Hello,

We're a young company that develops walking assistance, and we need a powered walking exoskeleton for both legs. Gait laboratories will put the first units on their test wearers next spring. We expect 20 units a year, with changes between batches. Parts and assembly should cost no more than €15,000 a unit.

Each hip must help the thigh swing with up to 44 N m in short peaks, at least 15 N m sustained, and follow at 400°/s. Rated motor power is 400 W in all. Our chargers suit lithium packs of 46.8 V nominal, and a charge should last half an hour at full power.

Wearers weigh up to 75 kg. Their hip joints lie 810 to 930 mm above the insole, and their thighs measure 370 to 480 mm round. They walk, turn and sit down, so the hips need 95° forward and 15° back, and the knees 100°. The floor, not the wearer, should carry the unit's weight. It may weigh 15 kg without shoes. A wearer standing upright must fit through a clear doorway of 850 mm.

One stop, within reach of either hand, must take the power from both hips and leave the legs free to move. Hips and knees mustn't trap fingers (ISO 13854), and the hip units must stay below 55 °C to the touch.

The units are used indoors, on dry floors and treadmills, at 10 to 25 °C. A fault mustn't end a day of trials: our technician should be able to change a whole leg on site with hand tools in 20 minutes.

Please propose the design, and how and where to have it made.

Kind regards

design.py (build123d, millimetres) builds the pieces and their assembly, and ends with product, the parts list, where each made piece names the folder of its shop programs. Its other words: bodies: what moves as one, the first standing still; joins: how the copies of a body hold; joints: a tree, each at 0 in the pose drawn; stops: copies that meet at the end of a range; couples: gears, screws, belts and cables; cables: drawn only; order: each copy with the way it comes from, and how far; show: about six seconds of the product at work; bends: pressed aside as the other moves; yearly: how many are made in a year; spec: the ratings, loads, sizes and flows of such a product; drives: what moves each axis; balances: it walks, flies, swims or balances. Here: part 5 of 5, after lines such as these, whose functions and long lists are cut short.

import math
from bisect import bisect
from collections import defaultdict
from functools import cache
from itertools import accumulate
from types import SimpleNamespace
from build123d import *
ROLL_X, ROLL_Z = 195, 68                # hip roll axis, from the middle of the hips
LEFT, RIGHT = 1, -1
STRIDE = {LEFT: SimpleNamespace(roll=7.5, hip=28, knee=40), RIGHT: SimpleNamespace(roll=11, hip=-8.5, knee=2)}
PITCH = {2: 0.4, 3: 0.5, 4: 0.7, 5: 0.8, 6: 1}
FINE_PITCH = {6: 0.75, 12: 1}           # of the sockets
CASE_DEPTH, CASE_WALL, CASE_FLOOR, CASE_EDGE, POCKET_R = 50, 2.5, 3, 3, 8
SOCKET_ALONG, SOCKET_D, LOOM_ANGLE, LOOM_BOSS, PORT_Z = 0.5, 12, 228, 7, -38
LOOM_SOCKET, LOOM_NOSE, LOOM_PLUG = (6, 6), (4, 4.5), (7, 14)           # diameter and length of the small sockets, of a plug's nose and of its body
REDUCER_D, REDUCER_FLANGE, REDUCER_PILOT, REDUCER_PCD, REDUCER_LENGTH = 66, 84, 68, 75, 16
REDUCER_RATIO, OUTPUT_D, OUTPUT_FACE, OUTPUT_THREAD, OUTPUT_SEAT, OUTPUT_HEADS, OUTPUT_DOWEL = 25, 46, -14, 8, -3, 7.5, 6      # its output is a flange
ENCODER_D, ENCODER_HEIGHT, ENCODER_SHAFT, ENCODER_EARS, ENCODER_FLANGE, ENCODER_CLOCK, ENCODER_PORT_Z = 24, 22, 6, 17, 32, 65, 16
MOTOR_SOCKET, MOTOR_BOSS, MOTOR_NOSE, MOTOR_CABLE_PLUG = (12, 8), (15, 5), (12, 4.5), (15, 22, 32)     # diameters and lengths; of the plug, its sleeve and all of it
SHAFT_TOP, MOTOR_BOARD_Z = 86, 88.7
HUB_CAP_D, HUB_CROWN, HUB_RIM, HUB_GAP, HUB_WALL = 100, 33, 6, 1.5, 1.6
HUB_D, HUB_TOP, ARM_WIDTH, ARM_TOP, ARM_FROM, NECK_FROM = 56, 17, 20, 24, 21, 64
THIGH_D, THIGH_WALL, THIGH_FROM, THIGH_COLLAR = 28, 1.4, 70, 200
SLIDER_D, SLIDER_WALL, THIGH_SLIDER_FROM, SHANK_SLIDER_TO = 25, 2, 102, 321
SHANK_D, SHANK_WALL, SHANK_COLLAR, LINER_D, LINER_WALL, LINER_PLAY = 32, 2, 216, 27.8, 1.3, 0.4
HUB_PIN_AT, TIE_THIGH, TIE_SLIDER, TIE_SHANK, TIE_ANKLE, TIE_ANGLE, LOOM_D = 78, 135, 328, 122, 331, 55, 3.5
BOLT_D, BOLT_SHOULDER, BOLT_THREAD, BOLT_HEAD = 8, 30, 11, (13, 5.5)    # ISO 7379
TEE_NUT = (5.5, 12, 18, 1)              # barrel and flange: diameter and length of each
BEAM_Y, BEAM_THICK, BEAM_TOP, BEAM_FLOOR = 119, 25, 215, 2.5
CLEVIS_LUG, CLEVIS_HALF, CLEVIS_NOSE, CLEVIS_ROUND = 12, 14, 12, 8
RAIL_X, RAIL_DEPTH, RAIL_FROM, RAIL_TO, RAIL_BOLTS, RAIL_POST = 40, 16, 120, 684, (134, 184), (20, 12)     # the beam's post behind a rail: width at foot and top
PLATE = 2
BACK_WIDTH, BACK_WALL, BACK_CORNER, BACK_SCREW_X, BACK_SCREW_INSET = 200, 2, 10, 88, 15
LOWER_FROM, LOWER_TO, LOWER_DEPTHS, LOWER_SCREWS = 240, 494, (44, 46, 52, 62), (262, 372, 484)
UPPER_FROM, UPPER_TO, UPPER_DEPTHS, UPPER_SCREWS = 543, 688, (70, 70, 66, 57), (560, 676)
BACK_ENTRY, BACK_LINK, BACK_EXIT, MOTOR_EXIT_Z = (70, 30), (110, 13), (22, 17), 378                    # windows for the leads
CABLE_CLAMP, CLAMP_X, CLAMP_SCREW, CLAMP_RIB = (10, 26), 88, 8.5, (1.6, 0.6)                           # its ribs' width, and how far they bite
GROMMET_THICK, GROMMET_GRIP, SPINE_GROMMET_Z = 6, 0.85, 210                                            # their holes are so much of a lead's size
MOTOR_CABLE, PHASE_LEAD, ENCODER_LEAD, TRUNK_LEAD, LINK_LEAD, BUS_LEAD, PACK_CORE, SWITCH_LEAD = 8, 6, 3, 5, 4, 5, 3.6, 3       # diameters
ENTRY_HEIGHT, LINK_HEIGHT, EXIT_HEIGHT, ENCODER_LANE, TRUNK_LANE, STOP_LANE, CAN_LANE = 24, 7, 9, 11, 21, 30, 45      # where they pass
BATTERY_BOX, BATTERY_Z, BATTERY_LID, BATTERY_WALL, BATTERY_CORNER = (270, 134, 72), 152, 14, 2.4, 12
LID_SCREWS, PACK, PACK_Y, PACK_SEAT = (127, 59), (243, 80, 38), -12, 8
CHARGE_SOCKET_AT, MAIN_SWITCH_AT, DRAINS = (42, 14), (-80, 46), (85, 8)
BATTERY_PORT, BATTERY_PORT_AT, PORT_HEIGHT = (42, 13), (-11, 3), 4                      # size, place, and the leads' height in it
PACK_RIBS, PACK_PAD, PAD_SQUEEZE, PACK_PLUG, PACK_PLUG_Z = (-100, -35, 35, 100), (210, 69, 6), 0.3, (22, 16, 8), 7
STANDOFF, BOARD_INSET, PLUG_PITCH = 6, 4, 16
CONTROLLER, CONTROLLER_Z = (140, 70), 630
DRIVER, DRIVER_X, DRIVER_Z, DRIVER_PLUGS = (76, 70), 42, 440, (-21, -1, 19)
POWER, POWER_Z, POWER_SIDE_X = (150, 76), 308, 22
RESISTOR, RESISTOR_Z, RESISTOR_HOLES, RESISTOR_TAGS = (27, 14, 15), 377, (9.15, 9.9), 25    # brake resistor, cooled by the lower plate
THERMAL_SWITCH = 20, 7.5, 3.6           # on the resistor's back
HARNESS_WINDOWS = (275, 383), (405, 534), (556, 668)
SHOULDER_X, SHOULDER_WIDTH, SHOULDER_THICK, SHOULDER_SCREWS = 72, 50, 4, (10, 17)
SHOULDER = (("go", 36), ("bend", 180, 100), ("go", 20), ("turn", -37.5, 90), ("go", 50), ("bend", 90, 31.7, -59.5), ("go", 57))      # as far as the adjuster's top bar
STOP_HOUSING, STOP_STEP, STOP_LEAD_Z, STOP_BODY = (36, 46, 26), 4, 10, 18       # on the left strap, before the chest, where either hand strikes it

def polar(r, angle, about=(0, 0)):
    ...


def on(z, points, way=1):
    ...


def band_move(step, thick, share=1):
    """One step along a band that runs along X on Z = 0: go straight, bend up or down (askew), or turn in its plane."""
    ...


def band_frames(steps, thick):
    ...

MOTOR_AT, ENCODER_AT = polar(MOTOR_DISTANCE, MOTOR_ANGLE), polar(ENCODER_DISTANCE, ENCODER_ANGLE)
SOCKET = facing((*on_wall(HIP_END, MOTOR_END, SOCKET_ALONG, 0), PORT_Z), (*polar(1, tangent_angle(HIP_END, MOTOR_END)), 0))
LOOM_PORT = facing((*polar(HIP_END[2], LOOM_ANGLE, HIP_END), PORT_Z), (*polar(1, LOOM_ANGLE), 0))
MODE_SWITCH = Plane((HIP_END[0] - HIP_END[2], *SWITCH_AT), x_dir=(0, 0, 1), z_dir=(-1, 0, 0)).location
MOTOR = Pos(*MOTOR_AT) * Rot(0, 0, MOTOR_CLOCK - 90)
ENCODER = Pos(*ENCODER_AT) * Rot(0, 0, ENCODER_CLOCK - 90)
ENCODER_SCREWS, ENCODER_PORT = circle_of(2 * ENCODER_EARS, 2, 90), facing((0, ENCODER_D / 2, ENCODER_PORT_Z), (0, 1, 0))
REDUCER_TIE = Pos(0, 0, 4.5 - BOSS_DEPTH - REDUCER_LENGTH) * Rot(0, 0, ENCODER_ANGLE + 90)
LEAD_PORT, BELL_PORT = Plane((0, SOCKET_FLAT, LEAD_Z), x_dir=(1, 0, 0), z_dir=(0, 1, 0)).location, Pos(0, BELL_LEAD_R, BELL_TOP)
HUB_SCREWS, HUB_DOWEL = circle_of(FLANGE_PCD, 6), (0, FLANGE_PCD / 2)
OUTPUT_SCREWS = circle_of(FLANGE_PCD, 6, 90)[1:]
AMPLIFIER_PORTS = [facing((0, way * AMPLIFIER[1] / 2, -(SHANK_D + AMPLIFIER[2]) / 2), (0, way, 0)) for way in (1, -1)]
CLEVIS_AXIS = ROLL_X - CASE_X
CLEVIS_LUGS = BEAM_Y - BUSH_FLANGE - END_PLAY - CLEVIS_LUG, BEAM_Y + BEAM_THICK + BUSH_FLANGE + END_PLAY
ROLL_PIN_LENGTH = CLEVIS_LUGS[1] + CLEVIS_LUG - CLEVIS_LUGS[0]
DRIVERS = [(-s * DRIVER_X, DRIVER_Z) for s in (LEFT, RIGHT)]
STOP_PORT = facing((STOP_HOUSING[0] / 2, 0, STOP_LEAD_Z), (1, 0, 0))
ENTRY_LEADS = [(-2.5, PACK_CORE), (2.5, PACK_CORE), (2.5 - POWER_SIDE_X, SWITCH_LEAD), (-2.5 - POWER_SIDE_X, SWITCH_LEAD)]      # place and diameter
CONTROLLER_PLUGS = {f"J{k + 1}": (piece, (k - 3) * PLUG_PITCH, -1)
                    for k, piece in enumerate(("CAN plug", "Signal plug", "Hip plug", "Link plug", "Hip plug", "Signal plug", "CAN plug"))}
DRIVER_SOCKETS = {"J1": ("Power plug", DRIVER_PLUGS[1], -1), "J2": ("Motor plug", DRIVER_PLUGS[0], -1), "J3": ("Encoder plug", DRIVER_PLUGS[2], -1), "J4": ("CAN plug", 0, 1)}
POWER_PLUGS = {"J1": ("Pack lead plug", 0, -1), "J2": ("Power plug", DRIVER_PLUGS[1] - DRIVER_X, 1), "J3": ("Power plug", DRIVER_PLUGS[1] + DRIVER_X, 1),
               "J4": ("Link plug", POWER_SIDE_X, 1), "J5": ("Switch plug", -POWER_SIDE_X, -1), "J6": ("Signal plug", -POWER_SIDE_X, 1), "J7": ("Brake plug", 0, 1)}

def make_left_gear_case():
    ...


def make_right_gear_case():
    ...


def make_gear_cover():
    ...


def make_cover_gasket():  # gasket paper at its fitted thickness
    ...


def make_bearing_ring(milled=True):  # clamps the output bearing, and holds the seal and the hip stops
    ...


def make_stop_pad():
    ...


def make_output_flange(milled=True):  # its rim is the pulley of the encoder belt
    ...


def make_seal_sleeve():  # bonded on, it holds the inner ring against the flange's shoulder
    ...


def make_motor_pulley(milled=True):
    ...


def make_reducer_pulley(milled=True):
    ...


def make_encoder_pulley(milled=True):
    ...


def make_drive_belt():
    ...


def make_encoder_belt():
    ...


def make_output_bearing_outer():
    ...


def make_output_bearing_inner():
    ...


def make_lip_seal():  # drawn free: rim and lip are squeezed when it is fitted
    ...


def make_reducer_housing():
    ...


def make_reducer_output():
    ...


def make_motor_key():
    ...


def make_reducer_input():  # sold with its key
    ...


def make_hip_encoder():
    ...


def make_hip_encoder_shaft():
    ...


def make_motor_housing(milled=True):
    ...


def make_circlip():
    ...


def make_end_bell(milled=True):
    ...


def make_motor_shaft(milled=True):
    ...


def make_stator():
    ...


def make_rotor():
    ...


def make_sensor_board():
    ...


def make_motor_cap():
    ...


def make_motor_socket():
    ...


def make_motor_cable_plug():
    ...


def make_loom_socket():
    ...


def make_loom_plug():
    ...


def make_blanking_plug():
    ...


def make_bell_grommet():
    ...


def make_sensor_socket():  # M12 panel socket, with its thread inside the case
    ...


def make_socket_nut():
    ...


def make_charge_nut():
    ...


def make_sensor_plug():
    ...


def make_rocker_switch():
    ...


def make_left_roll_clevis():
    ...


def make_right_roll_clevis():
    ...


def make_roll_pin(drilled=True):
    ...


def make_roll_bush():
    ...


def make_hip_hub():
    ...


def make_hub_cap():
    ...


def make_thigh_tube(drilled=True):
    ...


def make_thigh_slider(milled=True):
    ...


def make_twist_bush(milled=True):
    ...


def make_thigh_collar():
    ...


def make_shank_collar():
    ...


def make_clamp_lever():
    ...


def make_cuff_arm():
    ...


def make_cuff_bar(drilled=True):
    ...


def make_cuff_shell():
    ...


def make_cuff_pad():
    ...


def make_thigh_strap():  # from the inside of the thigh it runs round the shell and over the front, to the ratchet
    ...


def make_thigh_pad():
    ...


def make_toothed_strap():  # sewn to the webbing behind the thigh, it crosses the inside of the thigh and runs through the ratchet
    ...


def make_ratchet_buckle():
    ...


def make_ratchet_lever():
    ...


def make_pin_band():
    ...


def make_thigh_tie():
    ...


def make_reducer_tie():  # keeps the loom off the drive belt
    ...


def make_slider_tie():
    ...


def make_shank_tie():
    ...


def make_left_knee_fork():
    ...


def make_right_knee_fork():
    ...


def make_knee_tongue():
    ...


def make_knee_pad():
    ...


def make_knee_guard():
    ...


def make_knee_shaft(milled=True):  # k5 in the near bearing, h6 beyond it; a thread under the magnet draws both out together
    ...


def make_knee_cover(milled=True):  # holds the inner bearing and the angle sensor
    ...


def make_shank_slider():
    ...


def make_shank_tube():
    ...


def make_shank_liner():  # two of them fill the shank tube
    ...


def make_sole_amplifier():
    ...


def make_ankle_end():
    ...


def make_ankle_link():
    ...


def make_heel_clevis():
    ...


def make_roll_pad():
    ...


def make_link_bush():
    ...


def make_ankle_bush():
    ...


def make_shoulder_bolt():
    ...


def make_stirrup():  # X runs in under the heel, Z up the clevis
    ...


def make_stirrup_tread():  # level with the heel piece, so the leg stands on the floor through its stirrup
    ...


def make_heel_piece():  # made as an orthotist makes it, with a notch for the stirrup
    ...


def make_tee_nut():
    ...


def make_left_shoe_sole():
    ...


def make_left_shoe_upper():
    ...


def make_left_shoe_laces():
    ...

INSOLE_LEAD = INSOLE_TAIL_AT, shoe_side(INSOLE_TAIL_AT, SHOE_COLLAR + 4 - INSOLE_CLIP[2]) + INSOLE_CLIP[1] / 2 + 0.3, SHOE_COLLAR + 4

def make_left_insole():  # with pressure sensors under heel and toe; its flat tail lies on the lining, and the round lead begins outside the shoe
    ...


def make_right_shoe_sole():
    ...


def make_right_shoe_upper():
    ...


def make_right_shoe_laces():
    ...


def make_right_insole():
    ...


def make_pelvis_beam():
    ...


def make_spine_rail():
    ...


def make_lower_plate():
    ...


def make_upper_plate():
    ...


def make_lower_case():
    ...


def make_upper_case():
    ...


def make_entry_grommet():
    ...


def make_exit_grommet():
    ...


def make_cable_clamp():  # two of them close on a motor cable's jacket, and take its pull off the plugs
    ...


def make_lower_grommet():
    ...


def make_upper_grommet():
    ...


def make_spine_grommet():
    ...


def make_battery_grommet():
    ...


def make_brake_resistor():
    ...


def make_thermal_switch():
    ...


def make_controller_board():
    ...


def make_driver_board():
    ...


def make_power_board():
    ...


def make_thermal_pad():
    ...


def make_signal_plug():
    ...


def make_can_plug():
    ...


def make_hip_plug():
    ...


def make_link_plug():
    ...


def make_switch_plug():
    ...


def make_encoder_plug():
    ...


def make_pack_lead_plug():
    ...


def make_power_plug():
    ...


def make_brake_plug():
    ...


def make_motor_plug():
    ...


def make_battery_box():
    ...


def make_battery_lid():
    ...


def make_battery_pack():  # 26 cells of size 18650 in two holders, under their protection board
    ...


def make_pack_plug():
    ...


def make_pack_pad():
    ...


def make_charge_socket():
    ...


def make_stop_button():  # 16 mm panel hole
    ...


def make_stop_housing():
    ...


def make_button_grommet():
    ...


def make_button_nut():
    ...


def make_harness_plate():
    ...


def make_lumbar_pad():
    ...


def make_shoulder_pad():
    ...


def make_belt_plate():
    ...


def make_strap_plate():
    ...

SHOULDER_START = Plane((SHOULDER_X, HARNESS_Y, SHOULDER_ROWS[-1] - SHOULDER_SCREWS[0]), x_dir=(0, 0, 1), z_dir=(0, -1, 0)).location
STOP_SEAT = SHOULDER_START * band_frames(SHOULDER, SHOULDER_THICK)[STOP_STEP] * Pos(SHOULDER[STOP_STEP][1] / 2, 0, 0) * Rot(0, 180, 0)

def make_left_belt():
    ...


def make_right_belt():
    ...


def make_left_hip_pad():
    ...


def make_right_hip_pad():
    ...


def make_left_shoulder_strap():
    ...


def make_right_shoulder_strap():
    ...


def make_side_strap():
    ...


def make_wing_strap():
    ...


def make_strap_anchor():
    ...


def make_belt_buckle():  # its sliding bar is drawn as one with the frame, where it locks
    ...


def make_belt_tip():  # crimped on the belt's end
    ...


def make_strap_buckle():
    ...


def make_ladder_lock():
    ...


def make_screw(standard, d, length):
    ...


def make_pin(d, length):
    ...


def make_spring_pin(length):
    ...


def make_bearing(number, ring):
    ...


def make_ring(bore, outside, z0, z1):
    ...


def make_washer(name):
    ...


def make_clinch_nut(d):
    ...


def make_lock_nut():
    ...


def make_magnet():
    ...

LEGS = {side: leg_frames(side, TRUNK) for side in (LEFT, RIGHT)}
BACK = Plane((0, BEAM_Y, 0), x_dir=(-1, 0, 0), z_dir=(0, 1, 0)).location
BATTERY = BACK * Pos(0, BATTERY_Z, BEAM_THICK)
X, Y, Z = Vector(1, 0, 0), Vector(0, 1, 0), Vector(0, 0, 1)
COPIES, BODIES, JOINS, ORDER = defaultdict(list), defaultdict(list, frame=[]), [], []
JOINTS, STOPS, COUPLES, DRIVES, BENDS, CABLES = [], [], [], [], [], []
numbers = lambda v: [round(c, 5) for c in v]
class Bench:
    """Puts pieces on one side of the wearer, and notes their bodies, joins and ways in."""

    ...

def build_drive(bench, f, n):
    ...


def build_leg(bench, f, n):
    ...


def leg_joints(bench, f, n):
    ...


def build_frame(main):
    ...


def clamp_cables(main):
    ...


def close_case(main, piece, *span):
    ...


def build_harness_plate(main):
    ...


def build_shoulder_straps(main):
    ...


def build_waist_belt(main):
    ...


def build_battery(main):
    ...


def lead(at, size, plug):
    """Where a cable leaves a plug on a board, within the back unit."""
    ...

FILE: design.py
# Supply rails:
#   46.8 V: battery pack (13S2P, fuse, protection board, thermistor) -> pack plug -> two cores of 2.5 mm2 -> power board J1 -> 30 A fuse.
#   Charging, 54.6 V, 2 A: charge socket -> charge lead -> power board J5 -> blocking diode and 3 A fuse -> pack. Without a charger the socket is dead.
#   Motor bus, 46.8 V, 2 x 11 A peak: relays K1 and K2 in series, precharge and surge clamp on the power board -> J2, J3 -> bus leads, 2 x 1.5 mm2 -> driver J1.
#     Each driver makes its own 12 V (gates), 5 V (motor encoder) and 3.3 V from the bus. Braking current goes back into the pack.
#     If the pack is full or cut off, a chopper that lives on the bus itself holds it at 58 V: 2 A time-lag fuse -> power board J7 -> brake resistor, 6.8 ohm, 500 W peak.
#     A shorted chopper blows that fuse within seconds. The thermal switch on the resistor (J6, beside the stop button) drops both relays at 85 C.
#   12 V, 0.5 A (relay coils) and 5 V, 0.5 A: converters on the power board, behind a 1 A fuse and the main switch (J5).
#     5 V -> power board J4 -> controller J4 -> 3.3 V there, and 5 V to the hip encoders and leg sensors.
# CAN: controller J1, J7 -> driver J4.
# The stop button (power board J6) has two contacts. One breaks both relay coils and clears a latch, so that releasing it starts nothing;
#   the other breaks RUN, which passes through the controller's plugs to both drivers' gate chips. Either cuts both drives and leaves the joints free.
# Each motor: driver J2 (phases, 3 x 1.5 mm2) and J3 (encoder board and thermistors) -> one hybrid cable -> plug at the motor. The hips have no brakes.
#   The rotor's angle travels as SSI on two terminated RS-422 pairs, under a screen of their own that is grounded at J3; the phases have theirs.
#   A TVS array guards the pairs at each end.
#   Three thermistors fold the current back and then cut it: winding 100 and 120 C, driver 80 and 95 C, and motor housing 43 and 48 C, which keeps the gear case safe to touch.
# Hip encoders: controller J3, J5 -> plug at the encoder. Sensor trunks: controller J2, J6 -> M12 plug -> mode switch (left) and loom socket of the gear case
#   -> leg loom, with a plug there, at the knee and at the sole amplifier -> plug of the insole's lead -> heel and toe sensors.
def wire_back(main):
    b = lambda at, way: ("frame", BACK, at, way)
    box = lambda at, way: ("frame", BATTERY, at, way)
    power, controller = lambda j: lead((0, POWER_Z), POWER, POWER_PLUGS[j]), lambda j: lead((0, CONTROLLER_Z), CONTROLLER, CONTROLLER_PLUGS[j])
    port = lambda x: box((x, (BATTERY_BOX[1] - GROMMET_THICK) / 2, BATTERY_PORT_AT[1] + PORT_HEIGHT), Y)
    entry = lambda x, j: [port(x), b((x, LOWER_FROM + GROMMET_THICK / 2, PLATE + ENTRY_HEIGHT), Y), b((x, *power(j)[1:]), Y)]
    link = lambda x, z, way: b((x, z, PLATE + LINK_HEIGHT), way)
    between_cases = lambda x: [link(x, z, Y) for z in (LOWER_TO - GROMMET_THICK / 2, UPPER_FROM + GROMMET_THICK / 2)]
    for x, d in ENTRY_LEADS[:2]:
        main.cable(d, box((x, PACK_Y + (PACK[1] + PACK_PLUG[1]) / 2, PACK_SEAT + PACK_PLUG_Z), Y), *entry(x, "J1"))
    (switch_x, _), (charge_x, _) = ENTRY_LEADS[2:]
    main.cable(SWITCH_LEAD, box((*MAIN_SWITCH_AT, BATTERY_BOX[2] - 17), -Z), box((-42, 42, 16), (1, 0, -0.5)), *entry(switch_x, "J5"))
    main.cable(SWITCH_LEAD, box((13 - BATTERY_BOX[0] / 2, *CHARGE_SOCKET_AT), X), box((-44, 46, 9), X), *entry(charge_x, "J5"))
    for at, bus, can in zip(DRIVERS, ("J2", "J3"), ("J1", "J7")):
        main.cable(BUS_LEAD, b(power(bus), Y), b(lead(at, DRIVER, DRIVER_SOCKETS["J1"]), Y))
        main.cable(LINK_LEAD, b(lead(at, DRIVER, DRIVER_SOCKETS["J4"]), Y), *between_cases(math.copysign(CAN_LANE, at[0])), b(controller(can), Y))
    for i in (1, -1):
        main.cable(2, b((2.5 * i, *power("J7")[1:]), Y), b((25 * i, RESISTOR_Z - 17, 8), (i, 0.2, 0)), b((RESISTOR_TAGS * i, RESISTOR_Z, PLATE + RESISTOR[2] / 2), (-i, 0, 0)))
        main.cable(1.4, b((-THERMAL_SWITCH[0] / 2, RESISTOR_Z + 1.8 * i, PLATE + RESISTOR[2] + THERMAL_SWITCH[2] / 2), -X), b((-17 - i, RESISTOR_Z - 10, 18), (0, -1, -0.2)), b((4 - i - POWER_SIDE_X, *power("J6")[1:]), -Y))
    main.cable(LINK_LEAD, b(power("J4"), Y), b((12, RESISTOR_Z + 8, 30), (-0.4, 1, 0)), b((0, DRIVER_Z + 15, 15), (0, 1, -0.2)), *between_cases(0), b(controller("J4"), Y))
    # the stop lead is stitched to the left strap as far as its crown; behind that it hangs free, and so follows the strap to any row
    strap = lambda k, share: SHOULDER_START * band_frames(SHOULDER, SHOULDER_THICK)[k] * band_move(SHOULDER[k], SHOULDER_THICK, share)
    on_strap = [("frame", strap(k, share), (0, 0, -LINK_LEAD / 2 - 0.3), -X) for k, share in ((3, 0.25), (1, 1), (1, 0.85), (1, 0.7), (1, 0.55), (1, 0.4))]
    main.cable(LINK_LEAD, ("frame", STOP_SEAT, (7.5, 0, STOP_LEAD_Z), X), ("frame", STOP_SEAT * STOP_PORT, (0, 0, 8), Z), *on_strap,
               b((-18, HARNESS_WINDOWS[-1][1] - 25, -RAIL_DEPTH - 1), (0.1, -1, 0.6)), b((-STOP_LANE, UPPER_FROM + 25, -RAIL_DEPTH / 2), -Y), b((-STOP_LANE, UPPER_FROM - 4, -RAIL_DEPTH / 2 + 2), (0, -1, 0.2)),
               link(-STOP_LANE, LOWER_TO - GROMMET_THICK / 2, -Y), b((-STOP_LANE, LOWER_TO - 35, 34), (0, -1, 0.3)), b((-POWER_SIDE_X, RESISTOR_Z + 8, 32), (0, -1, -0.3)), b(power("J6"), -Y))


def wire_leg(bench, f, n):
    s, home = bench.side, Pos()
    fr = lambda at, way: ("frame", home, at, way)
    back = lambda at, way: fr((-s * at[0], BEAM_Y + at[2], at[1]), way)
    case = lambda at, way: ("drive", f.case, at, way)
    port = lambda place, z, way: ("drive", f.case * place, (0, 0, z), way)
    thigh = lambda at, way: ("thigh", f.thigh, at, way)
    at = DRIVERS[s == RIGHT]

    # motor cable; behind its clamp in the lower case it parts into phases and encoder lead
    if s == LEFT:
        span = [fr((256, 163, 275), (-0.6, 0, 0.8)), fr((146, 140, MOTOR_EXIT_Z - 6), (-1, -0.3, 0.3))]
    else:
        span = [case((186, 128, 15), (0.2, -0.25, -1)), fr((185, 163, 215), (-0.35, -0.15, 1)), fr((135, 135, MOTOR_EXIT_Z - 14), (-1, 0, 0.8))]
    way_in = lambda inset: fr((BACK_WIDTH / 2 - inset, BEAM_Y + PLATE + EXIT_HEIGHT, MOTOR_EXIT_Z), -X)
    parting = way_in(BACK_WIDTH / 2 - CLAMP_X + CABLE_CLAMP[0] / 2 + 2)
    bench.cable(MOTOR_CABLE, port(MOTOR * LEAD_PORT, MOTOR_BOSS[1] + MOTOR_CABLE_PLUG[2], Z), *span, way_in(GROMMET_THICK / 2), parting)
    for plug, d in (("J2", PHASE_LEAD), ("J3", ENCODER_LEAD)):
        end = lead(at, DRIVER, DRIVER_SOCKETS[plug])
        far = [fr((DRIVER_X + 6, BEAM_Y + 19, MOTOR_EXIT_Z), -X)] if abs(end[0]) < DRIVER_X else []
        bench.cable(d, parting, *far, back(end, Z))
    bench.cable(2, port(MOTOR * Pos(0, 8, 0), MOTOR_BOARD_Z + 4, Y), port(MOTOR * BELL_PORT, 0, -Z), port(MOTOR * BELL_PORT, -9, -Z), port(MOTOR * LEAD_PORT, -MOTOR_SOCKET[1], Z))

    # sensors: past the roll axis, then up between the spine rails
    def spine(plug, x):
        end, gap = lead((0, CONTROLLER_Z), CONTROLLER, CONTROLLER_PLUGS[plug[s == RIGHT]]), BEAM_Y - RAIL_DEPTH / 2
        return [fr((x + 45, gap, RAIL_FROM - 20 - 30 / x * 4), -X), *[fr((x, gap, z), Z) for z in (RAIL_FROM + 20, SPINE_GROMMET_Z, LOWER_TO - 2)],
                fr((x, BEAM_Y + PLATE + LINK_HEIGHT, UPPER_FROM), Z), back(end, Z)]
    rise = ENCODER_AT[1] + ENCODER_D / 2
    bench.cable(ENCODER_LEAD, port(ENCODER * ENCODER_PORT, LOOM_PLUG[1], Z), case((ENCODER_AT[0] + 22, rise + 32, -10), (0.4, -0.1, -1)), case((55, rise + 8, -66), (1, -0.6, -0.3)),
                case((88, ROLL_Z + 24, CLEVIS_AXIS - 8), (0.4, -0.3, -1)), *spine(("J3", "J5"), ENCODER_LANE))
    bench.cable(TRUNK_LEAD, port(SOCKET, 56, Z), case((143, -59, -80), (0, 0.7, -1)), case((96, 32, CLEVIS_AXIS - 8), (0, 1, -0.5)), *spine(("J2", "J6"), TRUNK_LANE))
    if s == LEFT:
        bench.cable(2.5, port(SOCKET, -13, -Z), case((35, 42, -31), (-0.7, 0.7, 0)), port(MODE_SWITCH, -17, Z))
    on_tie = lambda d: (0, (d + LOOM_D) / 2 + 0.3, 0)
    bench.cable(2.5, port(SOCKET, -13, -Z), case((47, 15, -32), (-1, -0.5, 0.1)), case((*polar(37.5, -45), -33), (*polar(1, -135), 0)),
                ("drive", f.case * REDUCER_TIE, on_tie(REDUCER_D), X), port(LOOM_PORT, -LOOM_SOCKET[1], Z))

    # leg loom; its loops are long enough for every joint's whole range and for the longest setting of the telescopes
    clip = lambda body, k, d: (body, n.ties[k], on_tie(d), -Z)
    amplifier = lambda k, way: ("lower shank", n.amplifier * AMPLIFIER_PORTS[k], (0, 0, LOOM_PLUG[1]), way)
    hip_loop = [((-64, -103, -55), (-0.1, -1, 0.2)), ((-39, -126, -45), (1, 0.1, 0.3))] if s == LEFT else [((-72, -77, -53), (0, -1, 0)), ((-21, -105, -48), (1, -0.1, 0.3))]
    bench.cable(LOOM_D, port(LOOM_PORT, LOOM_PLUG[1], Z), *[thigh(*p) for p in hip_loop], clip("thigh", 0, THIGH_D), thigh((74, -180, -8), (1, -0.6, 0)),
                ("thigh slider", f.thigh, (102, -256, -8), (-0.4, -1, 0)), clip("thigh slider", 1, SLIDER_D), ("knee", f.knee, (-16, 18, -39), (0.2, -1, -0.3)), ("shank", f.shank, (-2, -48, -58), -Y),
                clip("shank", 2, SLIDER_D), ("shank", f.shank, (44, -148, -30), (1, -0.5, -0.3)), ("shank", f.shank, (46, -194, -42), (-1, -0.5, 0)), amplifier(0, -Z))
    knee = lambda at, way: ("knee", f.knee, at, way)
    bench.cable(2.5, clip("thigh slider", 1, SLIDER_D), knee((34, 30, -32), (1, -0.3, -0.1)), knee((62, -14, -29), (-0.2, -1, 0)), ("knee", n.knee_port, (0, 0, LOOM_PLUG[1]), -Z))
    bench.cable(3, amplifier(1, Z), clip("lower shank", 3, SHANK_D), ("lower shank", f.ankle, (28, 24, -26), (1, 0.2, -0.2)), ("foot", n.shoe, (22, 58, 112), (0, -1, 0.2)), ("foot", n.shoe, INSOLE_LEAD, -Z))


def plug_in(bench, f, n):
    bench.put("Motor cable plug", "drive", f.case * MOTOR * LEAD_PORT * Pos(0, 0, MOTOR_BOSS[1]), Z, 30)
    bench.put("Sensor plug", "drive", f.case * SOCKET, Z, 15)
    for body, place in (("drive", f.case * ENCODER * ENCODER_PORT), ("drive", f.case * LOOM_PORT), ("knee", n.knee_port), *(("lower shank", n.amplifier * p) for p in AMPLIFIER_PORTS)):
        bench.put("Loom plug", body, place, Z, 5)
    tied = ("Thigh tie", "thigh", n.thigh_tube), ("Slider tie", "thigh slider", n.thigh_slider), ("Slider tie", "shank", n.shank_slider), ("Shank tie", "lower shank", n.shank_tube)
    for (piece, body, to), place in zip(tied, n.ties):
        bench.put(piece, body, place, join=(to, "tie"), in_place="tied")  # drawn tight through its own ratchet


MAIN = Bench(LEFT)
build_frame(MAIN)
wire_back(MAIN)
build_harness_plate(MAIN)
for side_bench in MAIN.both_sides():
    frames, named = LEGS[side_bench.side], SimpleNamespace()
    side_bench.fit(build_drive(side_bench, frames, named), frames.case, Z - Y * 0.1, 50)
    # With the three plugs of motor, hip encoder and sensor trunk pulled, a whole leg comes off by this one pin.
    roll_axis = frames.roll * Plane((0, CLEVIS_LUGS[1] + CLEVIS_LUG, 0), x_dir=(-1, 0, 0), z_dir=(0, 1, 0)).location
    side_bench.put("Roll pin", "drive", roll_axis, Z, 65)
    side_bench.each("Wide washer M6", "drive", roll_axis, on(-ROLL_PIN_LENGTH, [(0, 0)], -1), 10)
    side_bench.each("Button screw M6x12", "drive", roll_axis, on(-ROLL_PIN_LENGTH - 1.6, [(0, 0)], -1), 18)
    side_bench.fit(build_leg(side_bench, frames, named), frames.case, Z, 25)
    side_bench.each("Cap screw M5x20", "thigh", frames.hub, on(HUB_TOP, HUB_SCREWS))
    side_bench.put("Hub cap", "thigh", frames.hub, Z, 35)
    side_bench.each("Button screw M4x12", "thigh", frames.hub, on(HUB_CROWN - 2.5, [(0, 0)]))
    plug_in(side_bench, frames, named)
    leg_joints(side_bench, frames, named)
    wire_leg(side_bench, frames, named)
build_battery(MAIN)
# Each case is closed when all its leads are plugged in, and before a strap or pad covers its screws.
close_case(MAIN, "Upper case", UPPER_FROM, UPPER_TO)
build_shoulder_straps(MAIN)
clamp_cables(MAIN)
close_case(MAIN, "Lower case", LOWER_FROM, LOWER_TO)
build_waist_belt(MAIN)
ORDER.extend(MAIN.steps)


def copies(piece, shape):
    return [place * shape for place in COPIES[piece]]


if __name__ == "__main__":
    assembly = Compound(children=[
        *copies("Pelvis beam", make_pelvis_beam()),  # Pelvis beam
        *copies("Roll bush", make_roll_bush()),  # Roll bush
        *copies("Strap anchor", make_strap_anchor()),  # Strap anchor
        *copies("Spine rail", make_spine_rail()),  # Spine rail
        *copies("Lower plate", make_lower_plate()),  # Lower plate
        *copies("Upper plate", make_upper_plate()),  # Upper plate
        *copies("Thermal pad", make_thermal_pad()),  # Thermal pad
        *copies("Brake resistor", make_brake_resistor()),  # Brake resistor
        *copies("Thermal switch", make_thermal_switch()),  # Thermal switch
        *copies("Entry grommet", make_entry_grommet()),  # Entry grommet
        *copies("Lower grommet", make_lower_grommet()),  # Lower grommet
        *copies("Exit grommet", make_exit_grommet()),  # Exit grommet
        *copies("Cable clamp", make_cable_clamp()),  # Cable clamp
        *copies("Upper grommet", make_upper_grommet()),  # Upper grommet
        *copies("Spine grommet", make_spine_grommet()),  # Spine grommet
        *copies("Power board", make_power_board()),  # Power board
        *copies("Power plug", make_power_plug()),  # Power plug
        *copies("Pack lead plug", make_pack_lead_plug()),  # Pack lead plug
        *copies("Signal plug", make_signal_plug()),  # Signal plug
        *copies("Link plug", make_link_plug()),  # Link plug
        *copies("Switch plug", make_switch_plug()),  # Switch plug
        *copies("Brake plug", make_brake_plug()),  # Brake plug
        *copies("CAN plug", make_can_plug()),  # CAN plug
        *copies("Hip plug", make_hip_plug()),  # Hip plug
        *copies("Driver board", make_driver_board()),  # Driver board
        *copies("Motor plug", make_motor_plug()),  # Motor plug
        *copies("Encoder plug", make_encoder_plug()),  # Encoder plug
        *copies("Controller board", make_controller_board()),  # Controller board
        *copies("Lower case", make_lower_case()),  # Lower case
        *copies("Upper case", make_upper_case()),  # Upper case
        *copies("Harness plate", make_harness_plate()),  # Harness plate
        *copies("Lumbar pad", make_lumbar_pad()),  # Lumbar pad
        *copies("Shoulder pad", make_shoulder_pad()),  # Shoulder pad
        *copies("Wing strap", make_wing_strap()),  # Wing strap
        *copies("Ladder lock", make_ladder_lock()),  # Ladder lock
        *copies("Left belt", make_left_belt()),  # Left belt
        *copies("Right belt", make_right_belt()),  # Right belt
        *copies("Belt plate", make_belt_plate()),  # Belt plate
        *copies("Belt buckle", make_belt_buckle()),  # Belt buckle
        *copies("Belt tip", make_belt_tip()),  # Belt tip
        *copies("Left hip pad", make_left_hip_pad()),  # Left hip pad
        *copies("Left shoulder strap", make_left_shoulder_strap()),  # Left shoulder strap
        *copies("Strap plate", make_strap_plate()),  # Strap plate
        *copies("Side strap", make_side_strap()),  # Side strap
        *copies("Strap buckle", make_strap_buckle()),  # Strap buckle
        *copies("Right hip pad", make_right_hip_pad()),  # Right hip pad
        *copies("Right shoulder strap", make_right_shoulder_strap()),  # Right shoulder strap
        *copies("Left gear case", make_left_gear_case()),  # Left gear case
        *copies("Output bearing outer ring", make_output_bearing_outer()),  # Output bearing outer ring
        *copies("Output bearing inner ring", make_output_bearing_inner()),  # Output bearing inner ring
        *copies("Output flange", make_output_flange()),  # Output flange
        *copies("Hip encoder", make_hip_encoder()),  # Hip encoder
        *copies("Hip encoder shaft", make_hip_encoder_shaft()),  # Hip encoder shaft
        *copies("Encoder pulley", make_encoder_pulley()),  # Encoder pulley
        *copies("Encoder belt", make_encoder_belt()),  # Encoder belt
        *copies("Reducer housing", make_reducer_housing()),  # Reducer housing
        *copies("Reducer output", make_reducer_output()),  # Reducer output
        *copies("Reducer input", make_reducer_input()),  # Reducer input
        *copies("Reducer pulley", make_reducer_pulley()),  # Reducer pulley
        *copies("Bearing ring", make_bearing_ring()),  # Bearing ring
        *copies("Seal sleeve", make_seal_sleeve()),  # Seal sleeve
        *copies("Lip seal", make_lip_seal()),  # Lip seal
        *copies("Stop pad", make_stop_pad()),  # Stop pad
        *copies("Motor housing", make_motor_housing()),  # Motor housing
        *copies("Stator", make_stator()),  # Stator
        *copies("Motor socket", make_motor_socket()),  # Motor socket
        *copies("Motor shaft", make_motor_shaft()),  # Motor shaft
        *copies("Motor key", make_motor_key()),  # Motor key
        *copies("Rotor", make_rotor()),  # Rotor
        *copies("Sensor magnet", make_magnet()),  # Sensor magnet
        *copies("Bearing 608 outer ring", make_bearing("608", "outer")),  # Bearing 608 outer ring
        *copies("Bearing 608 inner ring", make_bearing("608", "inner")),  # Bearing 608 inner ring
        *copies("Circlip", make_circlip()),  # Circlip
        *copies("End bell", make_end_bell()),  # End bell
        *copies("Bell grommet", make_bell_grommet()),  # Bell grommet
        *copies("Sensor board", make_sensor_board()),  # Sensor board
        *copies("Motor pulley", make_motor_pulley()),  # Motor pulley
        *copies("Drive belt", make_drive_belt()),  # Drive belt
        *copies("Sensor socket", make_sensor_socket()),  # Sensor socket
        *copies("Loom socket", make_loom_socket()),  # Loom socket
        *copies("Reducer tie", make_reducer_tie()),  # Reducer tie
        *copies("Rocker switch", make_rocker_switch()),  # Rocker switch
        *copies("Cover gasket", make_cover_gasket()),  # Cover gasket
        *copies("Gear cover", make_gear_cover()),  # Gear cover
        *copies("Left roll clevis", make_left_roll_clevis()),  # Left roll clevis
        *copies("Blanking plug", make_blanking_plug()),  # Blanking plug
        *copies("Motor cap", make_motor_cap()),  # Motor cap
        *copies("Sensor plug", make_sensor_plug()),  # Sensor plug
        *copies("Motor cable plug", make_motor_cable_plug()),  # Motor cable plug
        *copies("Loom plug", make_loom_plug()),  # Loom plug
        *copies("Roll pin", make_roll_pin()),  # Roll pin
        *copies("Hip hub", make_hip_hub()),  # Hip hub
        *copies("Thigh tube", make_thigh_tube()),  # Thigh tube
        *copies("Pin band", make_pin_band()),  # Pin band
        *copies("Thigh collar", make_thigh_collar()),  # Thigh collar
        *copies("Left knee fork", make_left_knee_fork()),  # Left knee fork
        *copies("Bearing 6001 outer ring", make_bearing("6001", "outer")),  # Bearing 6001 outer ring
        *copies("Bearing 6001 inner ring", make_bearing("6001", "inner")),  # Bearing 6001 inner ring
        *copies("Bearing 6901 outer ring", make_bearing("6901", "outer")),  # Bearing 6901 outer ring
        *copies("Bearing 6901 inner ring", make_bearing("6901", "inner")),  # Bearing 6901 inner ring
        *copies("Knee tongue", make_knee_tongue()),  # Knee tongue
        *copies("Knee pad", make_knee_pad()),  # Knee pad
        *copies("Knee guard", make_knee_guard()),  # Knee guard
        *copies("Knee shaft", make_knee_shaft()),  # Knee shaft
        *copies("Knee cover", make_knee_cover()),  # Knee cover
        *copies("Thigh slider", make_thigh_slider()),  # Thigh slider
        *copies("Twist bush", make_twist_bush()),  # Twist bush
        *copies("Shank slider", make_shank_slider()),  # Shank slider
        *copies("Clamp lever", make_clamp_lever()),  # Clamp lever
        *copies("Cuff arm", make_cuff_arm()),  # Cuff arm
        *copies("Cuff bar", make_cuff_bar()),  # Cuff bar
        *copies("Cuff shell", make_cuff_shell()),  # Cuff shell
        *copies("Cuff pad", make_cuff_pad()),  # Cuff pad
        *copies("Thigh strap", make_thigh_strap()),  # Thigh strap
        *copies("Thigh pad", make_thigh_pad()),  # Thigh pad
        *copies("Ratchet buckle", make_ratchet_buckle()),  # Ratchet buckle
        *copies("Ratchet lever", make_ratchet_lever()),  # Ratchet lever
        *copies("Toothed strap", make_toothed_strap()),  # Toothed strap
        *copies("Ankle end", make_ankle_end()),  # Ankle end
        *copies("Ankle bush", make_ankle_bush()),  # Ankle bush
        *copies("Shank tube", make_shank_tube()),  # Shank tube
        *copies("Shank liner", make_shank_liner()),  # Shank liner
        *copies("Shank collar", make_shank_collar()),  # Shank collar
        *copies("Sole amplifier", make_sole_amplifier()),  # Sole amplifier
        *copies("Heel clevis", make_heel_clevis()),  # Heel clevis
        *copies("Roll pad", make_roll_pad()),  # Roll pad
        *copies("Stirrup", make_stirrup()),  # Stirrup
        *copies("Ankle link", make_ankle_link()),  # Ankle link
        *copies("Link bush", make_link_bush()),  # Link bush
        *copies("Shoulder bolt", make_shoulder_bolt()),  # Shoulder bolt
        *copies("Left shoe sole", make_left_shoe_sole()),  # Left shoe sole
        *copies("Left shoe upper", make_left_shoe_upper()),  # Left shoe upper
        *copies("Left shoe laces", make_left_shoe_laces()),  # Left shoe laces
        *copies("Stirrup tread", make_stirrup_tread()),  # Stirrup tread
        *copies("Heel piece", make_heel_piece()),  # Heel piece
        *copies("Left insole", make_left_insole()),  # Left insole
        *copies("Thigh tie", make_thigh_tie()),  # Thigh tie
        *copies("Slider tie", make_slider_tie()),  # Slider tie
        *copies("Shank tie", make_shank_tie()),  # Shank tie
        *copies("Hub cap", make_hub_cap()),  # Hub cap
        *copies("Right gear case", make_right_gear_case()),  # Right gear case
        *copies("Right roll clevis", make_right_roll_clevis()),  # Right roll clevis
        *copies("Right knee fork", make_right_knee_fork()),  # Right knee fork
        *copies("Right shoe sole", make_right_shoe_sole()),  # Right shoe sole
        *copies("Right shoe upper", make_right_shoe_upper()),  # Right shoe upper
        *copies("Right shoe laces", make_right_shoe_laces()),  # Right shoe laces
        *copies("Right insole", make_right_insole()),  # Right insole
        *copies("Battery box", make_battery_box()),  # Battery box
        *copies("Charge socket", make_charge_socket()),  # Charge socket
        *copies("Battery grommet", make_battery_grommet()),  # Battery grommet
        *copies("Stop housing", make_stop_housing()),  # Stop housing
        *copies("Stop button", make_stop_button()),  # Stop button
        *copies("Button grommet", make_button_grommet()),  # Button grommet
        *copies("Battery pack", make_battery_pack()),  # Battery pack
        *copies("Pack plug", make_pack_plug()),  # Pack plug
        *copies("Pack pad", make_pack_pad()),  # Pack pad
        *copies("Battery lid", make_battery_lid()),  # Battery lid
        *copies("Button screw M5x16", make_screw("ISO7380", 5, 16)),  # Button screw M5x16
        *copies("Button screw M6x30", make_screw("ISO7380", 6, 30)),  # Button screw M6x30
        *copies("Standoff M3x6", make_ring(3, 4.2, 0, STANDOFF)),  # Standoff M3x6
        *copies("Button screw M4x10", make_screw("ISO7380", 4, 10)),  # Button screw M4x10
        *copies("Button screw M3x6", make_screw("ISO7380", 3, 6)),  # Button screw M3x6
        *copies("Insert M4", make_ring(4, 5, -6, 0)),  # Insert M4
        *copies("Button screw M4x8", make_screw("ISO7380", 4, 8)),  # Button screw M4x8
        *copies("Clinch nut M4", make_clinch_nut(4)),  # Clinch nut M4
        *copies("Clinch nut M3", make_clinch_nut(3)),  # Clinch nut M3
        *copies("Wide washer M4", make_washer("washer ISO 7093 M4")),  # Wide washer M4
        *copies("Button screw M4x16", make_screw("ISO7380", 4, 16)),  # Button screw M4x16
        *copies("Button screw M4x12", make_screw("ISO7380", 4, 12)),  # Button screw M4x12
        *copies("Wide washer M6", make_washer("washer ISO 7093 M6")),  # Wide washer M6
        *copies("Button screw M6x16", make_screw("ISO7380", 6, 16)),  # Button screw M6x16
        *copies("Lock nut M6", make_lock_nut()),  # Lock nut M6
        *copies("Set screw M4x6", make_screw("ISO4026", 4, 6)),  # Set screw M4x6
        *copies("Button screw M3x8", make_screw("ISO7380", 3, 8)),  # Button screw M3x8
        *copies("Cap screw M4x10", make_screw("ISO4762", 4, 10)),  # Cap screw M4x10
        *copies("Countersunk screw M3x10", make_screw("ISO10642", 3, 10)),  # Countersunk screw M3x10
        *copies("Dowel 5x35", make_pin(5, 35)),  # Dowel 5x35
        *copies("Cap screw M3x10", make_screw("ISO4762", 3, 10)),  # Cap screw M3x10
        *copies("Cap screw M2x6", make_screw("ISO4762", 2, 6)),  # Cap screw M2x6
        *copies("Washer M4", make_washer("ISO7089 M4")),  # Washer M4
        *copies("Washer M3", make_washer("ISO7089 M3")),  # Washer M3
        *copies("Socket nut", make_socket_nut()),  # Socket nut
        *copies("Countersunk screw M6x20", make_screw("ISO10642", 6, 20)),  # Countersunk screw M6x20
        *copies("Button screw M6x12", make_screw("ISO7380", 6, 12)),  # Button screw M6x12
        *copies("Spring pin 4x28", make_spring_pin(28)),  # Spring pin 4x28
        *copies("Dowel 4x16", make_pin(4, 16)),  # Dowel 4x16
        *copies("Set screw M5x6", make_screw("ISO4026", 5, 6)),  # Set screw M5x6
        *copies("Button screw M3x16", make_screw("ISO7380", 3, 16)),  # Button screw M3x16
        *copies("Dowel 5x20", make_pin(5, 20)),  # Dowel 5x20

        *copies("Spring pin 4x24", make_spring_pin(24)),  # Spring pin 4x24
        *copies("Dowel 4x18", make_pin(4, 18)),  # Dowel 4x18
        *copies("Cap screw M5x16", make_screw("ISO4762", 5, 16)),  # Cap screw M5x16
        *copies("Dowel 3x10", make_pin(3, 10)),  # Dowel 3x10
        *copies("Cap screw M4x12", make_screw("ISO4762", 4, 12)),  # Cap screw M4x12
        *copies("Countersunk screw M3x8", make_screw("ISO10642", 3, 8)),  # Countersunk screw M3x8
        *copies("Spring pin 4x32", make_spring_pin(32)),  # Spring pin 4x32
        *copies("Dowel 4x10", make_pin(4, 10)),  # Dowel 4x10
        *copies("Dowel 6x16", make_pin(6, 16)),  # Dowel 6x16
        *copies("Dowel 6x50", make_pin(6, 50)),  # Dowel 6x50
        *copies("Tee nut M4", make_tee_nut()),  # Tee nut M4
        *copies("Button screw M4x20", make_screw("ISO7380", 4, 20)),  # Button screw M4x20
        *copies("Insert M3", make_ring(3, 4, -5, 0)),  # Insert M3
        *copies("Charge nut", make_charge_nut()),  # Charge nut
        *copies("Button nut", make_button_nut()),  # Button nut
        *copies("Wide washer M5", make_washer("washer ISO 7093 M5")),  # Wide washer M5
        *copies("Button screw M5x12", make_screw("ISO7380", 5, 12)),  # Button screw M5x12
        *copies("Cap screw M3x8", make_screw("ISO4762", 3, 8)),  # Cap screw M3x8
        *copies("Cap screw M3x6", make_screw("ISO4762", 3, 6)),  # Cap screw M3x6
        *copies("Cap screw M3x25", make_screw("ISO4762", 3, 25)),  # Cap screw M3x25
        *copies("Cap screw M4x18", make_screw("ISO4762", 4, 18)),  # Cap screw M4x18
        *copies("Cap screw M5x20", make_screw("ISO4762", 5, 20)),  # Cap screw M5x20
    ])

# ================================================================ the product
AL, HARD_AL, SHEET_AL, STAINLESS = "aluminium 6061-T6", "aluminium 7075-T6", "aluminium 5052-H32", "stainless steel 303"
RED, BLACK, SILVER, RED_PAINT = "#9e1428 anodised aluminium", "#18181a anodised aluminium", "aluminium", "#9e1428 paint"
CLOTH = "#1c1c1e fabric"
MADE = {  # material, finish: pieces
    (AL, SILVER): ("Left gear case", "Right gear case"),
    (SHEET_AL, SILVER): ("Gear cover", "Lower plate", "Upper plate", "Harness plate"),
    (AL, BLACK): ("Pelvis beam", "Thigh collar", "Shank collar", "Cuff arm", "Motor housing", "End bell"),
    (HARD_AL, BLACK): ("Spine rail", "Left roll clevis", "Right roll clevis", "Heel clevis", "Stirrup"),
    (SHEET_AL, BLACK): ("Strap anchor", "Belt plate", "Strap plate"),
    (HARD_AL, RED): ("Hip hub", "Left knee fork", "Right knee fork", "Knee tongue", "Ankle end", "Ankle link"),
    (AL, RED): ("Thigh tube", "Thigh slider", "Shank slider", "Shank tube", "Knee cover", "Cuff bar"),
    (HARD_AL, "aluminium"): ("Bearing ring", "Output flange", "Motor pulley", "Reducer pulley", "Encoder pulley"),
    (STAINLESS, "stainless steel"): ("Motor shaft", "Seal sleeve", "Roll pin", "Knee shaft"),
    ("acetal (POM)", "black plastic"): ("Twist bush", "Shank liner"),
    ("PA12", RED_PAINT): ("Hub cap", "Lower case", "Upper case"),
    ("PA12", "#1a1a1c plastic"): ("Motor cap", "Battery box", "Battery lid", "Cable clamp"),
    ("PA12", "#e8c020 plastic"): ("Stop housing",),
    ("PA12", "#3c444c plastic"): ("Cuff shell",),
    ("rubber", "black rubber"): ("Stop pad", "Knee pad", "Knee guard", "Roll pad", "Stirrup tread", "Heel piece",
                                 "Entry grommet", "Exit grommet", "Lower grommet", "Upper grommet", "Spine grommet", "Battery grommet"),
    ("card", "#5a6a62 card"): ("Cover gasket",),
    ("foam", "#c8202c foam"): ("Lumbar pad", "Shoulder pad"),
    ("foam", "#242426 foam"): ("Left hip pad", "Right hip pad", "Cuff pad", "Thigh pad", "Pack pad"),
    ("fabric", CLOTH): ("Left belt", "Right belt", "Left shoulder strap", "Right shoulder strap", "Side strap", "Wing strap", "Thigh strap"),
    ("FR4", "green plastic"): ("Controller board", "Power board", "Driver board", "Sensor board"),
}


def thread(male, d, pitch, z0, z1, at=(0, 0)):
    return {"male": male, "d": d, "pitch": pitch, "from": [*at, z0], "to": [*at, z1]}


def socket_thread(place, nose=LOOM_NOSE, pitch=0.5):
    return {"male": False, "d": nose[0], "pitch": pitch, "from": numbers(place.position), "to": numbers((place * Pos(0, 0, -nose[1])).position)}


def bought(name, material, finish, grams, **more):
    return {"bought": name, "material": material, "finish": finish, "grams": grams, **more}


MOTOR_SET = "frameless brushless motor 52 x 46, 48 V 200 W, 0.5 N m at 4000 rpm, with a 10k thermistor in its winding"
REDUCER = "single-stage cycloidal reducer 25:1 without output bearing, 66 x 24, flange output, 35 N m rated, 75 N m peak, 150 N m on impact"
CROSS_ROLLER = "crossed-roller bearing RB5013 UU, 50 x 80 x 13"
JOINT_ENCODER = "absolute rotary encoder 24 mm, 14 bit SPI, 5 V, shaft 6, with radial socket"
BATTERY_PACK = "lithium-ion battery pack 13S2P 46.8 V 6 Ah, 30 A, with fuse, protection board, thermistor and keyed plug"
BOUGHT = {
    "Stator": bought(MOTOR_SET, "steel", "copper", 370),
    "Rotor": bought(MOTOR_SET, "steel", "steel", 140),
    "Reducer housing": bought(REDUCER, "steel", "blackened steel", 360),
    "Reducer output": bought(REDUCER, "steel", "steel", 130, threads=[thread(False, 4, PITCH[4], OUTPUT_FACE, OUTPUT_FACE - OUTPUT_THREAD, p) for p in OUTPUT_SCREWS]),
    "Reducer input": bought(REDUCER, "steel", "steel", 18),
    "Output bearing outer ring": bought(CROSS_ROLLER, "steel", "steel", 165),
    "Output bearing inner ring": bought(CROSS_ROLLER, "steel", "steel", 105),
    "Hip encoder": bought(JOINT_ENCODER, "aluminium", "black plastic", 26, threads=[thread(False, 3, 0.5, -CASE_FLOOR, -CASE_FLOOR - 5, p) for p in ENCODER_SCREWS] + [socket_thread(ENCODER_PORT)]),
    "Hip encoder shaft": bought(JOINT_ENCODER, "stainless steel", "stainless steel", 11),
    "Lip seal": bought("shaft seal 55 x 63 x 5, NBR", "rubber NBR", "black rubber", 5),
    "Drive belt": bought("toothed belt HTD 351-3M-9", "rubber", "black rubber", 8),
    "Encoder belt": bought("toothed belt HTD 345-3M-4", "rubber", "black rubber", 4),
    "Sensor magnet": {"bought": "MAGNET 6x2.5"},
    "Circlip": bought("internal circlip DIN 472 22 x 1", "spring steel", "blackened steel", 1, flexible=True),
    "Roll bush": bought("flanged PTFE-lined steel bush 12 x 14 x 12", "steel", "zinc steel", 5),
    "Ankle bush": bought("flanged PTFE-lined steel bush 8 x 10 x 9.5", "steel", "zinc steel", 2.6),
    "Link bush": bought("PTFE-lined steel bush 8 x 10 x 20", "steel", "zinc steel", 4),
    "Shoulder bolt": bought("shoulder bolt ISO 7379 8 x 30, M6, class 12.9", "steel", "nickel", 19, threads=[thread(True, 6, 1, -BOLT_SHOULDER, -BOLT_SHOULDER - BOLT_THREAD)]),
    "Clamp lever": bought("adjustable clamping lever M5 x 16", "zinc", "black plastic", 18, threads=[thread(True, 5, 0.8, 0, -16)]),
    "Sensor socket": bought("M12 panel socket, 8 poles", "brass", "nickel", 16, threads=[thread(True, SOCKET_D, 1, 0, -13), thread(True, SOCKET_D, 1, 3, 12)]),
    "Socket nut": bought("panel nut M12 x 1", "brass", "nickel", 1.4, threads=[thread(False, SOCKET_D, 1, 0, 3)]),
    "Sensor plug": bought("M12 cable plug, 8 poles, keyed", "PA6", "black plastic", 14, threads=[thread(False, SOCKET_D, 1, 4, 12)]),
    "Motor socket": bought("keyed, screened hybrid flange socket, coupling M12 x 1, 3 x 12 A and 8 signal poles", "brass", "nickel", 9, threads=[socket_thread(Pos(0, 0, MOTOR_BOSS[1]), MOTOR_NOSE, FINE_PITCH[12])]),
    "Motor cable plug": bought("keyed, screened hybrid cable plug, 3 x 12 A and 8 signal poles, with coupling sleeve and cord grip", "PA6", "black plastic", 14, threads=[thread(True, MOTOR_NOSE[0], FINE_PITCH[12], 0, 0.5 - MOTOR_NOSE[1])]),
    "Loom socket": bought("keyed miniature socket M6 x 0.75, 6 poles", "brass", "nickel", 1, threads=[thread(True, LOOM_SOCKET[0], FINE_PITCH[6], 0, -LOOM_SOCKET[1]), socket_thread(Pos())]),
    "Loom plug": bought("keyed miniature cable plug, 6 poles, with cord grip", "PA6", "black plastic", 1.5, threads=[thread(True, LOOM_NOSE[0], 0.5, 0, 0.5 - LOOM_NOSE[1])]),
    "Blanking plug": bought("blanking plug for a 7 mm hole", "rubber", "black rubber", 0.3),
    "Motor key": bought("parallel key DIN 6885 A 2 x 2 x 14", "steel", "steel", 0.4),
    "Brake resistor": bought("aluminium-housed resistor HS25, 6.8 ohm, 25 W, 600 W for 1 s", "aluminium", "brass", 14),
    "Thermal switch": bought("bimetal thermal switch KSD9700, normally closed, opens at 85 C, 5 A, with two leads", "steel", "nickel", 2),
    "Bell grommet": bought("grommet 6 / 4", "rubber", "black rubber", 0.2),
    "Button grommet": bought("cord grip grommet 6 / 3.4", "rubber", "black rubber", 0.3),
    "Rocker switch": {"bought": "SWITCH rocker"},
    "Stop button": bought("latching stop button 16 mm, short body, two normally closed contacts, 24 V 3 A", "PA6", "red plastic", 18, threads=[thread(True, 16, 1, 0, -12)]),
    "Button nut": bought("panel nut M16 x 1", "PA6", "black plastic", 1, threads=[thread(False, 16, 1, 0, 4)]),
    "Battery pack": bought(BATTERY_PACK, "steel", "#2858a8 plastic", 1350),
    "Pack plug": bought(BATTERY_PACK, "PA6", "yellow plastic", 7),
    "Charge socket": {"bought": "JACK 5.5x2.1"},
    "Charge nut": {"bought": "ISO4035 M8x1"},
    "Signal plug": bought("JST PH side-entry socket with keyed plug, 6 poles, 2 A", "PA6", "white plastic", 1),
    "CAN plug": bought("JST PH side-entry socket with keyed plug, 4 poles, 2 A", "PA6", "white plastic", 0.7),
    "Hip plug": bought("JST PH side-entry socket with keyed plug, 5 poles, 2 A", "PA6", "white plastic", 0.8),
    "Link plug": bought("JST PH side-entry socket with keyed plug, 7 poles, 2 A", "PA6", "white plastic", 1.2),
    "Switch plug": bought("JST XH side-entry socket with keyed plug, 6 poles, 3 A", "PA6", "white plastic", 1.6),
    "Encoder plug": bought("JST PH side-entry socket with keyed plug, 8 poles, 2 A", "PA6", "white plastic", 1.3),
    "Power plug": bought("XT30 board socket with keyed plug, 30 A peak", "PA6", "yellow plastic", 3),
    "Pack lead plug": bought("XT60 board socket with keyed plug, 30 A", "PA6", "yellow plastic", 7),
    "Brake plug": bought("XT30 female board socket with keyed plug, 30 A peak", "PA6", "yellow plastic", 3),
    "Motor plug": bought("MR30 board socket with keyed plug, 3 poles, 30 A peak", "PA6", "yellow plastic", 4),
    "Thermal pad": bought("thermal gap pad 46 x 26 x 5, 5 W/mK", "silicone", "#8aa0c0 plastic", 17),
    "Sole amplifier": bought("two-channel force sensor amplifier, 5 V, with two sockets, on a tube saddle", "ABS", "black plastic", 18, threads=[socket_thread(p) for p in AMPLIFIER_PORTS]),
    "Thigh tie": bought("cable tie 3.6 x 140", "PA6", "black plastic", 0.5),
    "Slider tie": bought("cable tie 3.6 x 120", "PA6", "black plastic", 0.5),
    "Shank tie": bought("cable tie 3.6 x 150", "PA6", "black plastic", 0.5),
    "Reducer tie": bought("cable tie 3.6 x 300", "PA6", "black plastic", 1),
    "Pin band": bought("heat-shrink band 32 x 10", "rubber", "black rubber", 1),
    "Ratchet buckle": bought("ratchet buckle 25 mm", "PA6-GF30", "#b8bcc0 plastic", 12),
    "Ratchet lever": bought("ratchet buckle 25 mm", "aluminium", "#c2287a paint", 10),
    "Toothed strap": bought("toothed strap 20 x 290 for a ratchet buckle", "TPU", "black plastic", 12),
    "Belt buckle": bought("sliding-bar buckle for 50 mm webbing, 4 kN", "aluminium", "aluminium", 24),
    "Belt tip": bought("crimp-on tip for 50 mm webbing", "stainless steel", "stainless steel", 8),
    "Strap buckle": bought("three-bar ladder adjuster for 50 mm webbing, 1.5 kN", "acetal (POM)", "black plastic", 14),
    "Ladder lock": bought("ladder lock for 38 mm webbing", "acetal (POM)", "black plastic", 16),
    "Washer M3": {"bought": "ISO7089 M3"},
    "Washer M4": {"bought": "ISO7089 M4"},
    "Wide washer M4": bought("washer ISO 7093 M4", "steel", "zinc steel", 0.8),
    "Wide washer M5": bought("washer ISO 7093 M5", "steel", "zinc steel", 1.5),
    "Wide washer M6": bought("washer ISO 7093 M6", "steel", "zinc steel", 2.8),
    "Standoff M3x6": {"bought": "STANDOFF M3x6"},
    "Insert M3": {"bought": "INSERT M3x5"},
    "Insert M4": {"bought": "INSERT M4x6"},
    "Clinch nut M3": {"bought": "CLINCH M3"},
    "Clinch nut M4": {"bought": "CLINCH M4"},
    "Lock nut M6": {"bought": "ISO7040 M6"},
    "Tee nut M4": bought("tee nut M4, flange 18, barrel 12", "steel", "zinc steel", 3, threads=[thread(False, 4, PITCH[4], TEE_NUT[3], -TEE_NUT[1])]),
}
for hand in ("Left", "Right"):
    SHOE = f"orthotic safety shoe with a flat heel seat, punched for a stirrup, size 26, {hand.lower()}"
    BOUGHT |= {f"{hand} shoe sole": bought(SHOE, "TPU", "#3a3836 plastic", 235), f"{hand} shoe upper": bought(SHOE, "leather", "#1a1616 paint", 170), f"{hand} shoe laces": bought(SHOE, "fabric", "#5a1a20 fabric", 4),
               f"{hand} insole": bought(f"sensor insole with heel and toe force sensors, film side tail and collar clip, {hand.lower()}", "foam", "grey plastic", 26)}
SCREW_KINDS = {"Cap screw": "ISO4762", "Button screw": "ISO7380", "Countersunk screw": "ISO10642", "Set screw": "ISO4026"}
for piece in COPIES:
    kind, _, size = piece.rpartition(" ")
    if kind in SCREW_KINDS:
        BOUGHT[piece] = {"bought": f"{SCREW_KINDS[kind]} {size}"}
    elif kind == "Dowel":
        d, length = map(int, size.split("x"))
        BOUGHT[piece] = bought(f"hardened dowel pin ISO 8734 {size}", "bearing steel 100Cr6", "steel", round(0.0062 * d * d * length, 1))
    elif kind == "Spring pin":
        BOUGHT[piece] = bought(f"spring pin ISO 8752 {size}", "spring steel", "blackened steel", 2)
    elif piece.startswith("Bearing 6"):
        BOUGHT[piece] = {"bought": "BEARING " + piece.split()[1]}


def step_to(left, right):
    """Hip, knee and toe-up angles of both legs, from the straight leg."""
    return {f"{hand} {joint}": round(angle - now, 1) for hand, side, angles in (("left", LEFT, left), ("right", RIGHT, right))
            for joint, angle, now in zip(("hip pitch", "knee", "ankle pitch"), angles, (STRIDE[side].hip, STRIDE[side].knee, LEGS[side].toe_up))}


product = {
    "name": "Powered walking exoskeleton",
    "yearly": 20,  # a research prototype
    "pieces": {**{piece: {"folder": piece.lower().replace(" ", "_"), "material": material, "finish": finish} for (material, finish), pieces in MADE.items() for piece in pieces}, **BOUGHT},
    "bodies": dict(BODIES),
    "joins": JOINS,
    "joints": JOINTS,
    "stops": STOPS,
    "couples": COUPLES,
    "drives": DRIVES,
    "bends": BENDS,
    "cables": CABLES,
    "order": ORDER,
    "balances": True,  # it walks, but its wearer keeps the balance; unworn, it is laid down or hung up
    "show": [{"move": step_to((14, 14, 2), (-18, 34, 10)), "seconds": 0.7},
             {"move": step_to((2, 4, 4), (24, 78, 8)), "seconds": 0.7},
             {"move": step_to((-16, 14, 18), (34, 30, 0)), "seconds": 0.7},
             {"move": step_to((-18, 34, 10), (14, 14, 2)), "seconds": 0.7},
             {"move": step_to((24, 78, 8), (2, 4, 4)), "seconds": 0.7},
             {"move": step_to((84, 96, 8), (2, 4, 4)) | {"left hip roll": -22, "left leg twist": 14, "left ankle roll": 14}, "seconds": 1.2},
             {"move": {j["name"]: 0 for j in JOINTS if "range" in j and j["type"] == "hinge"}, "seconds": 1.2}],
    "spec": {"grams": 15000, "volts": 46.8, "watts": 400,
             "loads": [{"joint": d["joint"], "newton_metres": d["peak"]} for d in DRIVES]},
}
